Subject: Bare frame for a 3-inch ducted FPV quadcopter

Hello,

We film indoors and train pilots with small camera quadcopters that fly close to people, walls and furniture. We run and repair the fleet ourselves. We need a bare 3-inch ducted quadcopter frame, 3,000 a year, in the middle price range. After a crash, a technician should replace one damaged corner with hand tools, without disturbing the flight electronics, and from a small stock of different spares.

We fit our own equipment:
- Motors: 1306, 1408 or 1506, with M2 threads on 9 or 12 mm circles. Keep 163 mm between diagonal motors, so our flight tuning carries over.
- Propellers: 76.2 mm, with blades 11 to 22 mm above the motor's foot.
- Boards: 30.5 x 30.5 mm with M3 holes, or 20 x 20 mm with M2. They measure up to 36 mm square, in a stack up to 25 mm high.
- Camera: body 19 mm wide, high and deep behind the lens. Each side has an M2 thread at its middle and another 6 mm above. It must tilt upward over at least 50 degrees.
- Antenna: a 1/4-36 SMA bulkhead socket, or a round head of about 15 mm on a lead. Keep it clear of the propellers.

Each motor lifts up to 4 N. The battery and action camera weigh 3 N together, and a hand strapping them on presses with 10 N. In handling, people also press down with 20 N on a duct's edge at the point furthest from the body. A flat wall met from the front, the side or the rear should touch something soft before anything hard.

The frame must fit a case compartment 220 mm long, 250 mm wide and 50 mm deep, and weigh no more than 170 g.

Regards,
Fleet maintenance

**Design reasoning**

**What the flying asks for**

The frame is a set of accurate seats for the customer's equipment, and it will be crashed and repaired. Three loads size it: 4 N of lift at each motor, 20 N down on a duct's far edge, and 10 N on the battery deck. That 10 N also covers the 3 N payload at just over 3 g. Under the 170 g limit I set a working budget of 132 g.

**1. Four ducts around a narrow body**

A square layout with a 163 mm diagonal puts neighbouring motors 115.3 mm apart. With 90 mm duct lips that leaves 25 mm for the body. The camera and its two side plates already take 23 mm, so the deck posts have no place beside them. I put the motors 100 mm apart lengthwise and 128.7 mm across. The lips then stand 10 mm apart front to rear and 38.7 mm apart across the body. Turned the other way, the body would have only 10 mm.

**2. Arms that come off singly**

One plate with four arms in it has fewer joints, but a broken arm scraps the plate and strips the craft. I use four separate arms of one flat shape. Two lie turned over, so one spare fits every corner.

An arm that ran straight on inward would pass under the boards. Its root is therefore cranked across the body, which leaves about 38 mm between front and rear clamps for a 36 mm board. Two M3 screws hold each root, and a clamp bar lies over each pair of roots. The press nuts sit on top of the bar, so tightening pulls them into it.

**3. Phenolic laminate, and what it costs in thickness**

Carbon laminate is stiffer and stronger, but it costs more, conducts electricity beside bare boards and shields the antenna. Phenolic laminate insulates, passes radio and is routed from sheet without tooling. It needs more thickness.

The duct's edge is 45 mm beyond the motor, and the clamp's edge is about 48 mm inboard of it. The moment is 20 N x 93 mm = 1,860 N·mm. The root is 10 x 4 mm, chamfered, with a section modulus of 26 mm³, so it sees about 71 MPa. Phenolic breaks at roughly 100 MPa or more. At 3 mm thick the stress would be about 127 MPa, so the arms are 4 mm.

The main plate and clamp bars are 3 mm, the skids 2.5 mm, and the top plate and camera plates 2 mm. On the top plate, 10 N at mid-span between posts 125.8 mm apart gives at most 315 N·mm. Over the 20 mm left between the windows that is about 24 MPa.

**4. Ducts that clear the blades**

Each duct is moulded in polycarbonate, which dents and springs back where a brittle plastic would crack. The bore is 79 mm at the outlet and widens upward, so it is about 1.8 mm clear of the blade tips all round. The wall is 1.4 mm at the outlet rim and 1.1 mm from 3 mm up, which saves about 2 g a duct.

Three bosses take thread-forming M2 screws from below. They reach inside the propeller's circle, so they stop at 8.5 mm, 2.5 mm under the lowest blade. A 9 x 5 mm notch between the paired bosses lets the motor wires out along the arm.

**5. Foam in front of the hard lip**

Separate pads glued to each duct would peel. One closed-cell foam bumper stretches over the two ducts of a side. Its holes are cut to 81 mm and the ducts measure about 82 mm. It seats under the flare of the lips and needs no glue. At the front, rear and outer side it stands 7 to 8.5 mm beyond the lips. To stop the craft from 2 m/s before the lip touches, 2 mm of foam would have to brake it at about 100 times gravity on average; 7 mm brings that down to about 29. Ways 2 mm high under the foam continue the ducts' wire notches.

**6. Two decks, with the camera plates clamped between them**

Four aluminium standoffs hold the decks 33 mm apart. This takes the 25 mm stack and puts the top plate just above the lips.

The camera pivots 18.2 mm above the main plate and 14.8 mm below the top plate. A 19 mm square camera swings corners of 13.4 mm, so it clears both. A slot of 6 mm radius gives 62 degrees of tilt.

Brackets and screws could hold the camera plates. Instead each has a tab below and a tongue above, and is 0.1 mm taller than the standoffs, so the front deck screws clamp it.

**7. A soft antenna seat**

A rigid bracket would break when the antenna catches. A TPU holder grips the rear standoffs and points its cup 35 degrees upward to the rear. The cup narrows from 15 to 14.4 mm to grip a round head. Its floor also has a 6.5 mm hole, with a hexagon pocket behind it for the SMA socket.

**8. Landing skids**

A skid under each end lifts the plate, so the arm screws' heads clear the floor by 2.5 mm. The frame stands on the heads of the four skid screws, which are cheap to replace.

**How each piece is made**

- Main plate, top plate, arms, clamp bars, camera plates, skids: routed from phenolic sheet. Inside corners suit a 2 mm cutter. The top plate's pockets are cut from its underside.
- Ducts: injection moulded. 12,000 a year pays for the mould, and the outside has 0.5 degrees of draft.
- Bumpers: contour cut on a router, then turned over for the wire ways.
- Antenna holder: injection moulded with two slides. The sleeve bores lie across the mould's opening, so they are drilled afterwards.
- Standoffs: turned from 6061-T6, knurled, drilled through, tapped at both ends, anodised black.
- Bought: 8 M3 press nuts, 12 M3 x 12 and 4 M3 x 8 button screws, 12 M2 x 10 thread-forming screws.

**Order of assembly**

1. Press four nuts into each clamp bar.
2. Lay the arms on the main plate, add the clamp bars and drive eight M3 x 12 screws from below.
3. Screw the standoffs on through the skids and main plate.
4. Push the antenna holder down the rear standoffs and stand the camera plates in their slots.
5. Push each front duct into its bumper and screw it to its arm. Then push each rear duct down through the foam and screw it on.
6. Fit the top plate with four M3 x 8 screws.

M3 screws get thread lock. Duct screws go in dry, because thread lock cracks polycarbonate.

**Changing a corner**

All of an arm's screws are reached from below. Take out its two root screws, three duct screws and four motor screws, and loosen the other arm's two screws in the same clamp. The arm slides out while the boards and top plate stay put. A duct lifts out upward through the foam once the propeller is off, since the bosses would catch the blades.

**Check against the brief**

- Motor diagonal 163 mm: met.
- Motor, propeller, board, camera and antenna seats: met. Each arm has M2 holes on 9 and 12 mm circles, and the main plate has holes on 30.5 and 20 mm squares. The antenna points rearward on the centre line, and the propellers' circles begin 26 mm to either side of it. Motor screws must pass 4 mm of arm, so they need to be about M2 x 6.
- Tilt of 50 degrees: met, with 62.
- Case 220 x 250 x 50 mm: met, at about 205 x 236 x 45 mm. The antenna cup sets the height.
- Mass of 170 g: not shown until a frame is weighed, though the estimate as drawn is under it. Plates 24 g, arms 24, clamps, skids and camera plates 9, ducts 44, bumpers 34, holder 3, standoffs and hardware 25: about 163 g. That is 31 g over my own budget. Foam a quarter denser than estimated would add 8.5 g and break the limit, so the foam's grade must be chosen by weight before release.
- 20 N on a duct's edge: met by calculation for the arm in a single press, at about 71 MPa against roughly 100. Repeated presses can crack laminate at a lower stress, so an arm must also be load-cycled before release, and thickened if it cracks. The main plate, the clamped joint and the duct's screws are to be tested.
- 4 N of lift: met. 4 N x 48 mm over 26 mm³ is about 7 MPa.
- 10 N on the deck: met for strength. Sag is an estimated 0.7 mm if the screws hold the ends flat, and up to four times that if they turn; to be tested.
- Soft contact with a flat wall: met for the bare frame, missed at the rear with a long antenna fitted. A long antenna can stand out behind the foam, and a hard blow will squeeze the foam back to the lip. Before release, such an antenna needs a soft cap on its tip, which must not spoil its range. The customer's antenna sets the cap's bore, and a range test must pass it. Impact tests before release must also show whether the foam protects people from the lip or has to reach still further out: the case leaves about 7 mm on every side, and the mass limit about 7 g.
- Corner repair: met for access and tools, and for spares, since one arm and one duct fit all four corners.
- Middle price: not costed. Suppliers' prices for 3,000 kits a year, with the moulds shared out over them, must be added up and compared with rival frames before release.

The main weakness is the phenolic. The arms are estimated to ring near 100 Hz, which may reach the gyro, and arms and top plate will survive fewer hard crashes than carbon. I accept the fewer crashes for cheap arms that change singly. Flight and drop tests must confirm it. A disturbed gyro I can't accept beside people: if test flights away from people show one, the arms must be made thicker before release and flown again. Each millimetre takes about 6 g of the 7 g that any further foam would also draw on, so only one fits unless weight comes off elsewhere. It also calls for longer screws and taller standoffs and camera plates. The model has neither change yet: it still has no antenna cap and 4 mm arms.

design.py (build123d, millimetres) builds the pieces and their assembly, and ends with product, the parts list, where each made piece names the folder of its shop programs.

FILE: design.py
"""Frame kit of a 3-inch ducted FPV quadcopter: x toward the nose, y to its left, z up.

The kit is sold bare. It carries seats for the buyer's motors, boards, camera and antenna.
"""
from math import cos, radians, sin, sqrt, tan

from build123d import *


# Rotor axes
WHEELBASE = 163
MOTOR_X = 50
MOTOR_Y = sqrt((WHEELBASE / 2) ** 2 - MOTOR_X**2)
ARM_ANGLE = 61.5

# Sheets
LAMINATE = "phenolic laminate"
MAIN_T, TOP_T, CLAMP_T, SKID_T, CAMERA_T = 3, 2, 3, 2.5, 2
ARM_T = 4
CORNER_R = 1.1  # inside corners, for a 2 mm router bit
EDGE_CHAMFER = 0.4

# Screws and nuts
M3_CLEAR, M2_CLEAR, DUCT_CLEAR = 3.2, 2.2, 2.4
BUTTON_D, BUTTON_H = 5.7, 1.65  # ISO 7380 M3
CAP_D, CAP_H = 3.8, 2  # ISO 4762 M2
FRAME_SCREW_L, TOP_SCREW_L, DUCT_SCREW_L = 12, 8, 10
NUT_D, NUT_H, NUT_HOLE = 6, 1.5, 4.2
NUT_SHANK_L = 1.5
NUT_SHANK_D = NUT_HOLE + 0.04  # drawn plain; its knurl, 4.6 across, cuts into the laminate

# Standoffs: both ends are knurled on the lathe and drawn plain
STANDOFF_D, WAIST_D, KNURL_L, STANDOFF_CHAMFER = 5, 4.5, 6, 0.25
STANDOFF_L = ARM_T + 29  # grows with the arms, so that the top plate stays level with the ducts' lips
TAP_DRILL, THREAD_DEPTH = 2.5, 7.5  # drilled through, and tapped from both ends
FRONT_POST, REAR_POST = (64.9, 15.5), (-60.9, 7.5)

# Levels, from the floor up
SKID_Z = BUTTON_H
MAIN_Z = SKID_Z + SKID_T
DECK_Z = MAIN_Z + MAIN_T
ARM_TOP_Z = DECK_Z + ARM_T
NUT_Z = ARM_TOP_Z + CLAMP_T
TOP_Z = DECK_Z + STANDOFF_L

# Outlines are corners (x, y, radius). A "half" runs along the left side, from centre line to centre line.
# Main plate
ROOT_SCREWS = [(24.7, 17.1), (27.7, 5.3)]
BOARD_PATTERNS = [(30.5, M3_CLEAR), (20, 2.8)]  # pitch and hole: 30.5 x 30.5 M3 and 20 x 20 M2 flight stacks
MAIN_HALF = [(-60.3, 0, 2.5), (-62, 3, 2), (-67.3, 5.6, 1.5), (-63.8, 12.6, 3), (-50, 12.7, 14), (-41.5, 10.5, 18),
             (-32.3, 12.5, 1.5), (-32.3, 21, 1.5), (-23.4, 23.5, 1.5), (-21.3, 19.9, CORNER_R), (-14.5, 19.7, 5),
             (-4, 14.2, 3), (4, 14.2, 3), (14.5, 19.7, 5), (21.3, 19.9, CORNER_R), (23.4, 23.5, 1.5), (32.3, 21, 1.5),
             (32.3, 14.7, CORNER_R), (58.2, 12.9, 1.5), (61.3, 20.5, 4), (74, 17.8, 14), (81.2, 9.3, 1.5),
             (77.7, 6.8, 1.5), (79.3, 0, 10)]
MAIN_WINDOWS = [[(-55.5, 1.5), (-46.5, 1.6), (-43.3, 7.1), (-55.5, 6.6)],
                [(-44.8, 1.7), (-32.8, 2), (-33.2, 7.4), (-41.8, 7)],
                [(-22.7, 2.4), (-16.9, 2.4), (-16.9, 8.2), (-22.7, 8.2)],
                [(17.8, 2.4), (24.8, 2.4), (24.8, 9.1), (17.8, 9.4)],
                [(33, 1.9), (42, 1.7), (38.3, 8), (30.4, 8.6)],
                [(43.3, 1.6), (52, 1.4), (49.4, 7.2), (40.2, 7.8)],
                [(53.3, 1.4), (62.5, 1.4), (61, 6.2), (50.7, 6.9)],
                [(66, 1.6), (75.2, 1.6), (73.2, 6), (64.2, 8)]]
STACK_VENT = [(6.6, 0), (11.4, -4.6), (11.4, 4.6)]

# Top plate
HORN_X = 73.7
TOP_HALF = [(-60, 0, 3), (-62, 3.4, 2), (-68.4, 4.3, 1.5), (-64, 12.4, 2.5), (-47, 12.4, 45), (-31, 19.2, 10),
            (20, 19.2, 10), (31, 15.6, 35), (58.7, 15.6, CORNER_R), (63.7, 20.6, 4), (HORN_X, 15.3, 7),
            (HORN_X, 9.8, 0.5), (64.3, 9.8, 8.5)]
TOP_WINDOWS = [[(-36.8, 0.9), (-24.9, 0.9), (-26.8, 7.7), (-38.1, 6.5)],
               [(-20, 1.4), (-9.1, 1.4), (-13.2, 8.3), (-24, 8.3)],
               [(-4, 2.8), (5.2, 12.6), (-13.2, 12.6)],
               [(1.7, 1.4), (12.3, 1.4), (16.5, 8.3), (6, 8.3)],
               [(17.3, 1.3), (29.3, 1.3), (32.6, 6.4), (18.4, 6.4)],
               [(60.2, 1.3), (64, 6.6), (57.2, 7.6)]]
LEAD_WINDOW_HALF = [(-54.9, 0, 2), (-57.2, 4.5, CORNER_R), (-39.7, 6.3, CORNER_R), (-38, 0, 15)]
NOSE_WINDOW_HALF = [(31, 0, CORNER_R), (35.5, 7.1, CORNER_R), (50.7, 7.8, CORNER_R), (54.5, 0, CORNER_R)]
TIE_SLOT_AT, TIE_SLOT_L, TIE_SLOT_W = (-54.2, 7.1), 3.8, 2.1

# Skids
NOSE_SKID_HALF = [(62, 0, 20), (60.2, 10, 10), (60, 20.8, 4.5), (74, 18.5, 14), (81.8, 9.3, 1.5), (78.2, 6.8, 1.5), (79.9, 0, 10)]
SKID_WINDOW_HALF = [(64.7, 0, 10), (62.7, 11, 1.2), (73.8, 9, 1.2), (76.6, 0, 3)]
TAIL_SKID_HALF = [(-61, 2, 2), (-67.3, 6, 2), (-63.3, 13.7, 3.5), (-57, 13.7, 2.5), (-55.8, 0, 60)]

# Clamp bar and the arm's root under it, in the frame's own x and y
ROOT_IN, ROOT_OUT = 23.3, 32
ROOT_KNEE = (ROOT_IN, 12, 2)
CLAMP_HALF = [ROOT_KNEE, (18.5, 18.3, 2.5), (22.3, 23.6, 2), (ROOT_OUT, 20.6, 2)]
ROOT_GAP = 0.4  # between the ends of two arms

# Arm, from the motor axis outward along x
BOSS_R, EAR_Y = 39, 7.5  # the duct's three screws
EAR_X = -sqrt(BOSS_R**2 - EAR_Y**2)
DUCT_SCREWS = [(BOSS_R, 0), (EAR_X, EAR_Y), (EAR_X, -EAR_Y)]
EAR_R, ROOT_HALF_W = 3.1, 5
ARM_SIDE = [(43.5, 3.3, 3.2), (15.3, 3.5, 5), (0.7, 10.4, 18), (-13.6, 3.9, 5), (EAR_X + EAR_R, 4.4, 1.5),
            (EAR_X + EAR_R, EAR_Y + EAR_R, 3), (EAR_X - EAR_R, EAR_Y + EAR_R, 3), (EAR_X - EAR_R, ROOT_HALF_W, 1.5)]
ROOT_HEEL_X, ROOT_THROAT_X = -55.8, -48  # where the root cranks, under the clamp bar
MOTOR_CIRCLES, SHAFT_HOLE = (9, 12), 5  # M2 patterns of 1306, 1408 and 1506 motors

# Camera plate, from the tilt axis
CAMERA_GAP = 19.2  # for a 19 mm micro camera with M2 side screws
CAMERA_Y = (CAMERA_GAP + CAMERA_T) / 2
PIVOT_X, PIVOT_H = 73.8, STANDOFF_L - 14.8
CAMERA_NIP = 0.1  # taller than the standoffs by this, so the front screws clamp the plates between the decks
CAMERA_FOOT, CAMERA_HEAD = -PIVOT_H - CAMERA_NIP / 2, STANDOFF_L - PIVOT_H + CAMERA_NIP / 2
STEP_PLAY = 0.1
TILT_SLOT_R, TILT_SLOT_FROM, TILT_SLOT_ARC = 6, 90, 62
SHORT_SLOT_AT, SHORT_SLOT_L, SHORT_SLOT_ANGLE = (2.7, 3.3), 4.8, 36
CAMERA_NOSE = [(4.7, CAMERA_FOOT, 0.2), (6.5, -3.5, CORNER_R), (15.9, 1.6, 2.5), (14.2, 10, 14), (7, 15.9, 14)]
CAMERA_BACK_TOP, CAMERA_BACK_FOOT = -15.8, -8.3  # ends of the slanted back edge
TAB_X, TAB_L, TAB_DEPTH = 72, 6, 2.8  # lower tab, in the main plate
TAB_SLOT_L, TAB_SLOT_W = TAB_L + 1.2, CAMERA_T + 0.1  # the tab's corners wedge in the slot's round ends
TONGUE_X, TONGUE_L, TONGUE_H = 64.5, 4.4, 0.8  # upper tab, which holds the plate's head sideways
POCKET_L, POCKET_DEPTH = 7, 1  # its blind pocket under the top plate, as wide as the slot
RELIEF_W, RELIEF_DEPTH = 2.3, 1.4  # cutter reliefs at the step and beside the tab

# Duct, for a 76.2 mm propeller
DUCT_BORE, DUCT_H, DUCT_WALL = 79, 28.8, 1.4  # at the outlet rim
LIP_D, LIP_R, LIP_T, LIP_EDGE_R = 90, 4.6, 1.1, 0.25
RIM_H, RIM_BLEND = 3, 20  # above the rim the wall is as thin as the lip
SKIN_DRAFT, RIM_LEAD = 0.5, 0.3
BOSS_D, BOSS_H, BOSS_CROWN_R, BOSS_ROOT_R, BOSS_DRAFT = 5.5, 8.5, 1.4, 0.5, 1
PILOT_D, PILOT_DEPTH, PILOT_LEAD, PILOT_FLOOR_R = 1.7, 7.2, 0.3, 0.5
NOTCH_W, NOTCH_H, NOTCH_R, NOTCH_DRAFT = 9, 5, 0.8, 5  # way for the motor wires

# Bumper, of EVA foam: y points away from the body; stations are (angle, radius) about one duct, three to an arc
BUMPER_MATERIAL = "foam"
BUMPER_H, BUMPER_LIFT = 22.5, 3  # its top seats on the flare under the lips
BUMPER_HOLE, BUMPER_LEAD = 81, 0.8  # as cut, with a lead-in on top; it stretches 1 mm over the duct
BUMPER_RIM = [(171, 45), (160, 45), (148, 46.1), (133, 48), (117, 53.1), (60, 53.5), (0, 52.3), (-17, 52.3),
              (-33, 52.2), (-45, 48), (-58, 45.2), (-100, 45), (-157, 45.2)]
WAIST_OUTER, WAIST_INNER, BUMPER_BLEND = 2.4, -14, 4
WIRE_WAY_W, WIRE_WAY_L, WIRE_WAY_H = 10, 12, NOTCH_H - BUMPER_LIFT  # carries the duct's notch on under the foam

# Antenna holder, from the middle between the rear standoffs
HOLDER_MATERIAL = "TPU"
HOLDER_H, SLEEVE_D = 14.4, 8
SLEEVE_BORE, SLEEVE_LEAD = STANDOFF_D - 0.1, 0.3  # stretches over the knurl, whose crests stand about 5.2 across
COLLAR_BORE, COLLAR_L = WAIST_D - 0.1, 1.1  # the foot of each sleeve closes on the standoff's waist
RIB_REACH, RIB_W, HOLDER_BLEND = 5.6, 3, 0.7
WEB_BACK, WEB_FRONT, WEB_W, WEB_R = -5.6, -0.6, 15, 1.7
CUP_MOUTH, CUP_RISE = (-17.7, 12.3), 35
CUP_D, CUP_L = 17.4, 7
NECK_X, NECK_Z, NECK_W, NECK_H, NECK_BLEND = -3.8, 7.4, 14, 12.4, 1
CUP_BORE, CUP_GRIP, CUP_DEPTH = 15, 14.4, 6  # the soft bore narrows inward, and grips an antenna head of 14.5 to 15.5
FLOOR_D, FLOOR_AT = 10.5, 9.5  # flat and square to the socket, for its washer and nut
# Seat of a 1/4-36 SMA bulkhead socket (MIL-STD-348), parallel to the cup and a little above its axis
SMA_HOLE, SMA_LIFT = 6.5, 1.2
SMA_PANEL, SMA_HEX, SMA_POCKET = 2, 8.1, 3  # a pocket behind the panel keeps its 8 mm hexagon from turning
ARCH_L, ARCH_DROP, ARCH_DRAFT = 14, 8, 0.5  # the socket comes up to the pocket through an arch between the sleeves


def polar(angle, radius, x=0, y=0):
    return x + radius * cos(radians(angle)), y + radius * sin(radians(angle))


def mirrored(points):
    """Each point, and its twin on the right side."""
    return [(x, side * y) for x, y in points for side in (1, -1)]


def whole(half):
    """Both sides of a symmetric outline."""
    return half + [(x, -y, r) for x, y, r in reversed(half) if y]


def on_arm(x, y):
    """A point of the frame, as the front left arm sees it."""
    p = Vector(x - MOTOR_X, y - MOTOR_Y).rotate(Axis.Z, -ARM_ANGLE)
    return p.X, p.Y


def profile(corners):
    """The face within rounded corners."""
    with BuildSketch(mode=Mode.PRIVATE) as sketch:
        with BuildLine():
            FilletPolyline([c[:2] for c in corners], radius=[c[2] if len(c) > 2 else CORNER_R for c in corners], close=True)
        make_face()
    return sketch.sketch


def make_main_plate():
    with BuildPart() as plate:
        with BuildSketch():
            add(profile(whole(MAIN_HALF)))
        extrude(amount=MAIN_T)
        with BuildSketch():
            for window in MAIN_WINDOWS:
                add(profile(window))
            with Locations((TAB_X, CAMERA_Y)):
                SlotOverall(TAB_SLOT_L, TAB_SLOT_W)
            mirror(about=Plane.XZ)
            with PolarLocations(0, 4):
                add(profile(STACK_VENT))
        extrude(amount=MAIN_T, mode=Mode.SUBTRACT)
        with Locations(mirrored([FRONT_POST, REAR_POST, *ROOT_SCREWS, *[(-x, y) for x, y in ROOT_SCREWS]])):
            Hole(M3_CLEAR / 2)
        for pitch, hole in BOARD_PATTERNS:
            with GridLocations(pitch, pitch, 2, 2):
                Hole(hole / 2)
    return plate.part


def tongue_pockets():
    with BuildSketch(mode=Mode.PRIVATE) as pockets:
        with Locations(mirrored([(TONGUE_X, CAMERA_Y)])):
            SlotOverall(POCKET_L, TAB_SLOT_W)
    return pockets.sketch


def make_top_plate():
    with BuildPart() as plate:
        with BuildSketch():
            add(profile(whole(TOP_HALF)))
        extrude(amount=TOP_T)
        with BuildSketch():
            for window in TOP_WINDOWS:
                add(profile(window))
            with Locations(TIE_SLOT_AT):
                SlotOverall(TIE_SLOT_L, TIE_SLOT_W)
            mirror(about=Plane.XZ)
            add(profile(whole(LEAD_WINDOW_HALF)))
            add(profile(whole(NOSE_WINDOW_HALF)))
        extrude(amount=TOP_T, mode=Mode.SUBTRACT)
        with BuildSketch(Plane.XY.offset(TOP_T)):  # this face is the underside
            add(tongue_pockets())
        extrude(amount=-POCKET_DEPTH, mode=Mode.SUBTRACT)
        with Locations(mirrored([FRONT_POST, REAR_POST])):
            Hole(M3_CLEAR / 2)
    return plate.part


def make_nose_skid():
    with BuildPart() as skid:
        with BuildSketch():
            add(profile(whole(NOSE_SKID_HALF)))
            add(profile(whole(SKID_WINDOW_HALF)), mode=Mode.SUBTRACT)
        extrude(amount=SKID_T)
        chamfer(skid.edges().group_by(Axis.Z)[-1], EDGE_CHAMFER)  # this face is the underside
        with Locations(mirrored([FRONT_POST])):
            Hole(M3_CLEAR / 2)
    return skid.part


def make_tail_skid():
    with BuildPart() as skid:
        with BuildSketch():
            add(profile(whole(TAIL_SKID_HALF)))
        extrude(amount=SKID_T)
        chamfer(skid.edges().group_by(Axis.Z)[-1], EDGE_CHAMFER)  # this face is the underside
        with Locations(mirrored([REAR_POST])):
            Hole(M3_CLEAR / 2)
    return skid.part


def make_clamp_bar():
    with BuildPart() as bar:
        with BuildSketch():
            add(profile(whole(CLAMP_HALF)))
        extrude(amount=CLAMP_T)
        with Locations(mirrored(ROOT_SCREWS)):
            Hole(NUT_HOLE / 2)
    return bar.part


def make_arm():
    """One shape for all four: two of them lie turned over."""
    root = [(ROOT_HEEL_X, ROOT_HALF_W, 2.5), (*on_arm(*ROOT_KNEE[:2]), ROOT_KNEE[2]),
            (*on_arm(ROOT_IN, ROOT_GAP / 2), 1), (*on_arm(ROOT_OUT, ROOT_GAP / 2), 1), (ROOT_THROAT_X, -ROOT_HALF_W, 5)]
    with BuildPart() as arm:
        with BuildSketch():
            add(profile(ARM_SIDE + root + [(x, -y, r) for x, y, r in reversed(ARM_SIDE)]))
        extrude(amount=ARM_T)
        chamfer(arm.faces().filter_by(Axis.Z).edges(), EDGE_CHAMFER)
        Hole(SHAFT_HOLE / 2)
        for circle in MOTOR_CIRCLES:
            with PolarLocations(circle / 2, 4, start_angle=45):
                Hole(M2_CLEAR / 2)
        with Locations(DUCT_SCREWS):
            Hole(DUCT_CLEAR / 2)
        with Locations([on_arm(*at) for at in ROOT_SCREWS]):
            Hole(M3_CLEAR / 2)
    return arm.part


def make_camera_plate():
    foot, head = CAMERA_FOOT, CAMERA_HEAD
    step = HORN_X + STEP_PLAY - PIVOT_X
    back, front = TAB_X - PIVOT_X - TAB_L / 2, TAB_X - PIVOT_X + TAB_L / 2
    heel, toe = TONGUE_X - PIVOT_X - TONGUE_L / 2, TONGUE_X - PIVOT_X + TONGUE_L / 2
    tongue = [(toe, head), (toe - TONGUE_H, head + TONGUE_H, 0.5), (heel + TONGUE_H, head + TONGUE_H, 0.5), (heel, head)]
    under_top_plate = [(step, head + TOP_T, 0.2), (step, head - RELIEF_DEPTH), (step - RELIEF_W, head - RELIEF_DEPTH),
                       (step - RELIEF_W, head, 0.2), *tongue, (CAMERA_BACK_TOP, head, 0.5)]
    tab = [(CAMERA_BACK_FOOT, foot, 0.2), (back - RELIEF_W, foot, 0.2), (back - RELIEF_W, foot + RELIEF_DEPTH),
           (back, foot + RELIEF_DEPTH), (back, foot - TAB_DEPTH, 0.6), (front, foot - TAB_DEPTH, 0.6),
           (front, foot + RELIEF_DEPTH), (front + RELIEF_W, foot + RELIEF_DEPTH), (front + RELIEF_W, foot, 0.2)]
    with BuildPart() as plate:
        with BuildSketch():
            add(profile(CAMERA_NOSE + under_top_plate + tab))
        extrude(amount=CAMERA_T)
        with BuildSketch():
            with BuildLine(mode=Mode.PRIVATE):
                tilt = CenterArc((0, 0), TILT_SLOT_R, TILT_SLOT_FROM, TILT_SLOT_ARC)
            SlotArc(tilt, M2_CLEAR)
            with Locations(SHORT_SLOT_AT):
                SlotOverall(SHORT_SLOT_L, M2_CLEAR, rotation=SHORT_SLOT_ANGLE)
        extrude(amount=CAMERA_T, mode=Mode.SUBTRACT)
        Hole(M2_CLEAR / 2)
    return plate.part


def notch_lug():
    """What the wire notch takes out of the duct's wall."""
    with BuildPart(mode=Mode.PRIVATE) as lug:
        with BuildSketch():
            with Locations((EAR_X, 0)):
                Rectangle(NOTCH_W, NOTCH_W)
        extrude(amount=NOTCH_H, taper=NOTCH_DRAFT)
        fillet(lug.edges().filter_by(Axis.X).group_by(Axis.Z)[-1], NOTCH_R)
    return lug.part


def make_duct():
    bore, skin, lean = DUCT_BORE / 2, DUCT_BORE / 2 + DUCT_WALL, tan(radians(SKIN_DRAFT))
    with BuildPart() as duct:
        with BuildSketch(Plane.XZ):
            add(profile([(bore, 0, 0), (skin - RIM_LEAD, 0, 0), (skin, RIM_LEAD, 0),
                         (skin + (DUCT_H - LIP_T - RIM_LEAD) * lean, DUCT_H - LIP_T, LIP_R - LIP_T),
                         (LIP_D / 2, DUCT_H - LIP_T, 0), (LIP_D / 2, DUCT_H, LIP_EDGE_R),
                         (skin + (DUCT_H - RIM_LEAD) * lean - LIP_T, DUCT_H, LIP_R), (skin + (RIM_H - RIM_LEAD) * lean - LIP_T, RIM_H, RIM_BLEND)]))
        revolve(axis=Axis.Z)
        with BuildPart(mode=Mode.PRIVATE) as bosses:
            with BuildSketch():
                with Locations(DUCT_SCREWS):
                    Circle(BOSS_D / 2)
            extrude(amount=BOSS_H, taper=BOSS_DRAFT)
            fillet(bosses.edges().group_by(Axis.Z)[-1], BOSS_CROWN_R)
            Cylinder(skin - RIM_LEAD, 2 * BOSS_H + 2, mode=Mode.INTERSECT)
        add(bosses.part)
        fillet([edge for edge in duct.edges(Select.NEW) if edge.center().Z > 1], BOSS_ROOT_R)
        add(notch_lug(), mode=Mode.SUBTRACT)
        with Locations([Location((x, y, 0), (180, 0, 0)) for x, y in DUCT_SCREWS]):
            CounterSinkHole(PILOT_D / 2, PILOT_D / 2 + PILOT_LEAD, PILOT_DEPTH, 90)
        fillet(duct.edges(Select.LAST).group_by(Axis.Z)[-1], PILOT_FLOOR_R)
    return duct.part


def make_bumper():
    rim = [polar(angle, radius, MOTOR_X) for angle, radius in BUMPER_RIM]
    with BuildPart() as bumper:
        with BuildSketch() as plan:
            with BuildLine():
                for k in range(0, len(rim) - 1, 2):
                    ThreePointArc(rim[k : k + 3])
                mirror(about=Plane.YZ)
                for (x, y), waist in ((rim[0], WAIST_OUTER), (rim[-1], WAIST_INNER)):
                    ThreePointArc((x, y), (0, waist), (-x, y))
            make_face()
            fillet(plan.vertices(), BUMPER_BLEND)
        extrude(amount=BUMPER_H)
        with Locations([(x, 0, BUMPER_H) for x in (MOTOR_X, -MOTOR_X)]):
            CounterSinkHole(BUMPER_HOLE / 2, BUMPER_HOLE / 2 + BUMPER_LEAD, counter_sink_angle=90)
        with BuildSketch():
            with Locations(polar(ARM_ANGLE, -BOSS_R, MOTOR_X)):
                Rectangle(WIRE_WAY_L, WIRE_WAY_W, rotation=ARM_ANGLE, align=(Align.MAX, Align.CENTER))
            mirror(about=Plane.YZ)
        extrude(amount=WIRE_WAY_H, mode=Mode.SUBTRACT)
    return bumper.part


def cup_plane(depth=0, lift=0):
    """Square to the cup's axis, so far inside its mouth and so far above the axis; z points inward, y upward."""
    mouth = Plane((CUP_MOUTH[0], 0, CUP_MOUTH[1]), x_dir=(0, 1, 0), z_dir=(cos(radians(CUP_RISE)), 0, -sin(radians(CUP_RISE))))
    return mouth.shift_origin(mouth.origin + mouth.y_dir * lift).offset(depth)


def holder_body():
    """Sleeves, web, neck and cup, before they are hollowed."""
    with BuildPart(mode=Mode.PRIVATE) as body:
        with BuildSketch() as plan:
            with Locations((WEB_BACK, 0)):
                RectangleRounded(WEB_FRONT - WEB_BACK, WEB_W, WEB_R, align=(Align.MIN, Align.CENTER))
            with Locations(mirrored([(0, REAR_POST[1])])):
                Circle(SLEEVE_D / 2)
                Rectangle(RIB_REACH, RIB_W, align=(Align.MIN, Align.CENTER))
            fillet([v for v in plan.vertices() if v.X > WEB_BACK + 1], HOLDER_BLEND)
        extrude(amount=HOLDER_H)
        with BuildSketch(cup_plane()):
            Circle(CUP_D / 2)
        extrude(amount=CUP_L)
        with BuildSketch(cup_plane(CUP_L)):
            Circle(CUP_D / 2)
        with BuildSketch(Plane.YZ.offset(NECK_X)):
            with Locations((0, NECK_Z)):
                Ellipse(NECK_W / 2, NECK_H / 2)
        loft()
        fillet([edge for edge in body.edges(Select.NEW) if edge.center().X > WEB_BACK - 1], NECK_BLEND)
    return body.part


def cup_room():
    """The inside of the cup, with the hole through the socket's panel."""
    with BuildPart(mode=Mode.PRIVATE) as room:
        for plane, d in ((cup_plane(), CUP_BORE), (cup_plane(CUP_DEPTH), CUP_GRIP), (cup_plane(FLOOR_AT, SMA_LIFT), FLOOR_D)):
            with BuildSketch(plane):
                Circle(d / 2)
        loft(ruled=True)
        with BuildSketch(cup_plane(FLOOR_AT, SMA_LIFT)):
            Circle(SMA_HOLE / 2)
        extrude(amount=SMA_PANEL)
    return room.part


def socket_way():
    """The pocket for the socket's hexagon, flats toward the sleeves, and the arch that leads to it."""
    with BuildPart(mode=Mode.PRIVATE) as way:
        with BuildSketch(cup_plane(FLOOR_AT + SMA_PANEL, SMA_LIFT)):
            RegularPolygon(SMA_HEX / 2, 6, major_radius=False, rotation=30)
        extrude(amount=SMA_POCKET)
        with BuildSketch(cup_plane(FLOOR_AT + SMA_PANEL + SMA_POCKET, SMA_LIFT)):
            RegularPolygon(SMA_HEX / 2, 6, major_radius=False, rotation=30)
            Rectangle(SMA_HEX, ARCH_DROP, align=(Align.CENTER, Align.MAX))
        extrude(amount=ARCH_L, taper=-ARCH_DRAFT)
    return way.part


def make_antenna_holder():
    posts = mirrored([(0, REAR_POST[1])])
    with BuildPart() as holder:
        add(holder_body())
        add([cup_room(), socket_way()], mode=Mode.SUBTRACT)
        with Locations([Location((x, y, 0), (180, 0, 0)) for x, y in posts]):
            CounterSinkHole(COLLAR_BORE / 2, COLLAR_BORE / 2 + SLEEVE_LEAD, counter_sink_angle=90)
        with Locations([(x, y, HOLDER_H) for x, y in posts]):
            Hole(SLEEVE_BORE / 2, HOLDER_H - COLLAR_L)
    return holder.part


def make_standoff():
    end, waist, c = STANDOFF_D / 2, WAIST_D / 2, STANDOFF_CHAMFER
    with BuildPart() as standoff:
        with BuildSketch(Plane.XZ):
            Polygon((1.5, 0), (end - c, 0), (end, c), (end, KNURL_L - (end - waist)), (waist, KNURL_L), (waist, STANDOFF_L / 2),
                    (TAP_DRILL / 2, STANDOFF_L / 2), (TAP_DRILL / 2, THREAD_DEPTH), (1.5, THREAD_DEPTH), align=None)
        revolve(axis=Axis.Z)
        mirror(about=Plane.XY.offset(STANDOFF_L / 2))
    return standoff.part


def make_button_screw(length):
    with BuildPart() as screw:
        with BuildSketch(Plane.XZ):
            with BuildLine():
                Polyline((1.25, BUTTON_H), (0, BUTTON_H), (0, -length), (1.15, -length), (1.5, 0.35 - length), (1.5, 0),
                         (BUTTON_D / 2, 0), (BUTTON_D / 2, 0.3))
                RadiusArc((BUTTON_D / 2, 0.3), (1.25, BUTTON_H), -3)
            make_face()
        revolve(axis=Axis.Z)
        with BuildSketch(Plane.XY.offset(BUTTON_H)):
            RegularPolygon(1, 6, major_radius=False)
        extrude(amount=-1.1, mode=Mode.SUBTRACT)
    return screw.part


def make_duct_screw():
    with BuildPart() as screw:
        Cylinder(CAP_D / 2, CAP_H, align=(Align.CENTER, Align.CENTER, Align.MIN))
        fillet(screw.edges().sort_by(Axis.Z)[-1], 0.3)
        Cylinder(1, DUCT_SCREW_L, align=(Align.CENTER, Align.CENTER, Align.MAX))
        chamfer(screw.edges().sort_by(Axis.Z)[0], 0.24)
        with BuildSketch(Plane.XY.offset(CAP_H)):
            RegularPolygon(0.75, 6, major_radius=False)
        extrude(amount=-1.1, mode=Mode.SUBTRACT)
    return screw.part


def make_press_nut():
    with BuildPart() as nut:
        Cylinder(NUT_D / 2, NUT_H, align=(Align.CENTER, Align.CENTER, Align.MIN))
        chamfer(nut.edges().sort_by(Axis.Z)[-1], 0.25)
        Cylinder(NUT_SHANK_D / 2, NUT_SHANK_L, align=(Align.CENTER, Align.CENTER, Align.MAX))
        Hole(1.5)
    return nut.part


def copies(piece, *numbers):
    return [f"{piece}-{n}" for n in numbers]


if __name__ == "__main__":
    main_plate, top_plate, nose_skid, tail_skid = make_main_plate(), make_top_plate(), make_nose_skid(), make_tail_skid()
    arm, clamp_bar, camera_plate, duct, bumper = make_arm(), make_clamp_bar(), make_camera_plate(), make_duct(), make_bumper()
    holder, standoff, press_nut, duct_screw = make_antenna_holder(), make_standoff(), make_press_nut(), make_duct_screw()
    frame_screw, top_screw = make_button_screw(FRAME_SCREW_L), make_button_screw(TOP_SCREW_L)

    over = Rot(180, 0, 0)
    # Front left, front right, rear right, rear left
    corners = [(1, 1, ARM_ANGLE), (1, -1, -ARM_ANGLE), (-1, -1, ARM_ANGLE - 180), (-1, 1, 180 - ARM_ANGLE)]
    rotors = [Pos(sx * MOTOR_X, sy * MOTOR_Y) * Rot(0, 0, angle) for sx, sy, angle in corners]
    lying = [Pos(0, 0, DECK_Z), Pos(0, 0, ARM_TOP_Z) * over] * 2
    roots = [(sx * x, sy * y) for sx, sy, _ in corners for x, y in ROOT_SCREWS]
    posts = mirrored([FRONT_POST, REAR_POST])

    assembly = Compound(children=[
        Pos(0, 0, MAIN_Z) * main_plate,  # Main plate-1
        *[rotor * way * arm for rotor, way in zip(rotors, lying)],  # Arm
        *[Pos(0, 0, ARM_TOP_Z) * Rot(0, 0, turn) * clamp_bar for turn in (0, 180)],  # Clamp bar
        *[Pos(x, y, NUT_Z) * press_nut for x, y in roots],  # Press nut
        *[Pos(x, y, MAIN_Z) * over * frame_screw for x, y in roots],  # Frame screw, thread lock
        Pos(0, 0, MAIN_Z) * over * nose_skid,  # Nose skid-1
        Pos(0, 0, MAIN_Z) * over * tail_skid,  # Tail skid-1
        *[Pos(x, y, SKID_Z) * over * frame_screw for x, y in posts],  # Frame screw, thread lock
        *[Pos(x, y, DECK_Z) * standoff for x, y in posts],  # Standoff
        *[Pos(PIVOT_X, y + CAMERA_T / 2, DECK_Z + PIVOT_H) * Rot(90, 0, 0) * camera_plate for y in (CAMERA_Y, -CAMERA_Y)],  # Camera plate
        Pos(REAR_POST[0], 0, TOP_Z - HOLDER_H) * holder,  # Antenna holder-1
        *[rotor * Pos(0, 0, ARM_TOP_Z) * duct for rotor in rotors],  # Duct
        *[Rot(0, 0, turn) * Pos(0, MOTOR_Y, ARM_TOP_Z + BUMPER_LIFT) * bumper for turn in (0, 180)],  # Bumper
        *[rotor * Pos(x, y, DECK_Z) * over * duct_screw for rotor in rotors for x, y in DUCT_SCREWS],  # Duct screw
        Pos(0, 0, TOP_Z + TOP_T) * over * top_plate,  # Top plate-1
        *[Pos(x, y, TOP_Z + TOP_T) * top_screw for x, y in posts],  # Top screw, thread lock
    ])

    UP, DOWN = [0, 0, 1], [0, 0, -1]
    CARBON = {"material": LAMINATE, "finish": "#3c3d41 plastic"}
    product = {
        "name": "3-inch ducted FPV quadcopter frame kit, 163 mm",
        "yearly": 3000,
        "pieces": {
            "Main plate": {"folder": "main_plate", **CARBON},
            "Top plate": {"folder": "top_plate", **CARBON},
            "Arm": {"folder": "arm", **CARBON},
            "Clamp bar": {"folder": "clamp_bar", **CARBON},
            "Camera plate": {"folder": "camera_plate", **CARBON},
            "Nose skid": {"folder": "nose_skid", **CARBON},
            "Tail skid": {"folder": "tail_skid", **CARBON},
            "Duct": {"folder": "duct", "material": "PC", "finish": "#1a1a1e plastic"},
            "Bumper": {"folder": "bumper", "material": BUMPER_MATERIAL, "finish": "black foam"},
            "Antenna holder": {"folder": "antenna_holder", "material": HOLDER_MATERIAL, "finish": "#f0241a plastic"},
            "Standoff": {"folder": "standoff", "material": "aluminium 6061-T6", "finish": "black anodised",
                         "threads": [{"male": False, "d": 3, "pitch": 0.5, "from": [0, 0, z], "to": [0, 0, z + way * THREAD_DEPTH]}
                                     for z, way in ((0, 1), (STANDOFF_L, -1))]},
            "Press nut": {"bought": f"press nut M3 for laminate, knurled shank for a {NUT_HOLE} hole", "material": "steel",
                          "finish": "zinc steel", "grams": 0.33,
                          "threads": [{"male": False, "d": 3, "pitch": 0.5, "from": [0, 0, NUT_H], "to": [0, 0, -NUT_SHANK_L]}]},
            # The M3 screws go in with thread lock. The duct screws go in dry, since thread lock cracks polycarbonate.
            "Frame screw, thread lock": {"bought": f"ISO7380 M3x{FRAME_SCREW_L}", "finish": "blackened steel"},
            "Top screw, thread lock": {"bought": f"ISO7380 M3x{TOP_SCREW_L}", "finish": "blackened steel"},
            "Duct screw": {"bought": f"thread-forming socket cap screw M2x{DUCT_SCREW_L} for plastics", "material": "steel",
                           "finish": "blackened steel", "grams": 0.34,
                           "threads": [{"male": True, "d": 2, "pitch": -0.4, "from": [0, 0, 0], "to": [0, 0, -DUCT_SCREW_L]}]},
        },
        # The kit is one rigid body: its rotor and camera axes are empty seats, so it has no joints, drives or cables.
        "bodies": {"frame": ["Main plate-1"]},
        "joins": [*[[f"Press nut-{n}", f"Clamp bar-{(n + 3) // 4}", "press"] for n in range(1, 9)],
                  # The soft bumpers and holder are stretched on by hand rather than pressed
                  *[["Bumper-1", name, "press"] for name in copies("Duct", 1, 4)],
                  *[["Bumper-2", name, "press"] for name in copies("Duct", 2, 3)],
                  *[["Antenna holder-1", name, "press"] for name in copies("Standoff", 3, 4)]],
        "order": [
            {"group": "front clamp", "steps": [{"put": ["Clamp bar-1"]}, {"put": copies("Press nut", 1, 2, 3, 4), "from": UP, "travel": 10}]},
            {"group": "rear clamp", "steps": [{"put": ["Clamp bar-2"]}, {"put": copies("Press nut", 5, 6, 7, 8), "from": UP, "travel": 10}]},
            {"group": "left duct", "steps": [{"put": ["Bumper-1"]}, {"put": ["Duct-1"], "from": UP, "travel": 35}]},
            {"group": "right duct", "steps": [{"put": ["Bumper-2"]}, {"put": ["Duct-2"], "from": UP, "travel": 35}]},
            {"put": ["Main plate-1"]},
            *[{"put": [name], "from": UP, "travel": 20} for name in copies("Arm", 1, 2, 3, 4)],
            {"put": ["@front clamp"], "from": UP, "travel": 20},
            {"put": ["@rear clamp"], "from": UP, "travel": 20},
            {"put": copies("Frame screw, thread lock", *range(1, 9)), "from": DOWN, "travel": 20},
            {"put": ["Nose skid-1", "Tail skid-1"], "from": DOWN, "travel": 15},
            {"put": copies("Standoff", 1, 2, 3, 4), "from": UP, "travel": 20},
            {"put": copies("Frame screw, thread lock", 9, 10, 11, 12), "from": DOWN, "travel": 20},
            {"put": ["Antenna holder-1"], "from": UP, "travel": 25},
            {"put": copies("Camera plate", 1, 2), "from": UP, "travel": 40},
            # Each duct is held on its own arm and screwed down before the next: the front ones bring the foam, the rear ones pass through it.
            *[step for n, duct_or_group in enumerate(["@left duct", "@right duct", "Duct-3", "Duct-4"], 1) for step in (
                {"put": [duct_or_group], "from": UP, "travel": 45},
                {"put": copies("Duct screw", 3 * n - 2, 3 * n - 1, 3 * n), "from": DOWN, "travel": 20})],
            {"put": ["Top plate-1"], "from": UP, "travel": 20},
            {"put": copies("Top screw, thread lock", 1, 2, 3, 4), "from": UP, "travel": 15},
        ],
        # A 4-cell 1300 mAh battery and an action camera ride on the top plate.
        "carries": [{"on": ["Top plate-1"], "newtons": 3}],
        "spec": {"grams": 163,
                 "mates": [["Main plate-1", f"holes {pitch}"] for pitch, _ in BOARD_PATTERNS],
                 # Full throttle, estimated: each motor lifts at its pad, and battery and camera press with over 3 g.
                 "loads": [*[{"on": f"Arm-{n}", "newtons": 4, "way": UP, "at": [sx * MOTOR_X, sy * MOTOR_Y, ARM_TOP_Z]}
                             for n, (sx, sy, _) in enumerate(corners, 1)],
                           {"on": "Arm-1", "newtons": 20, "way": DOWN, "at": [*polar(ARM_ANGLE, BOSS_R, MOTOR_X, MOTOR_Y), ARM_TOP_Z]},
                           {"on": "Top plate-1", "newtons": 10, "way": DOWN, "at": [0, 0, TOP_Z + TOP_T]}]},
    }
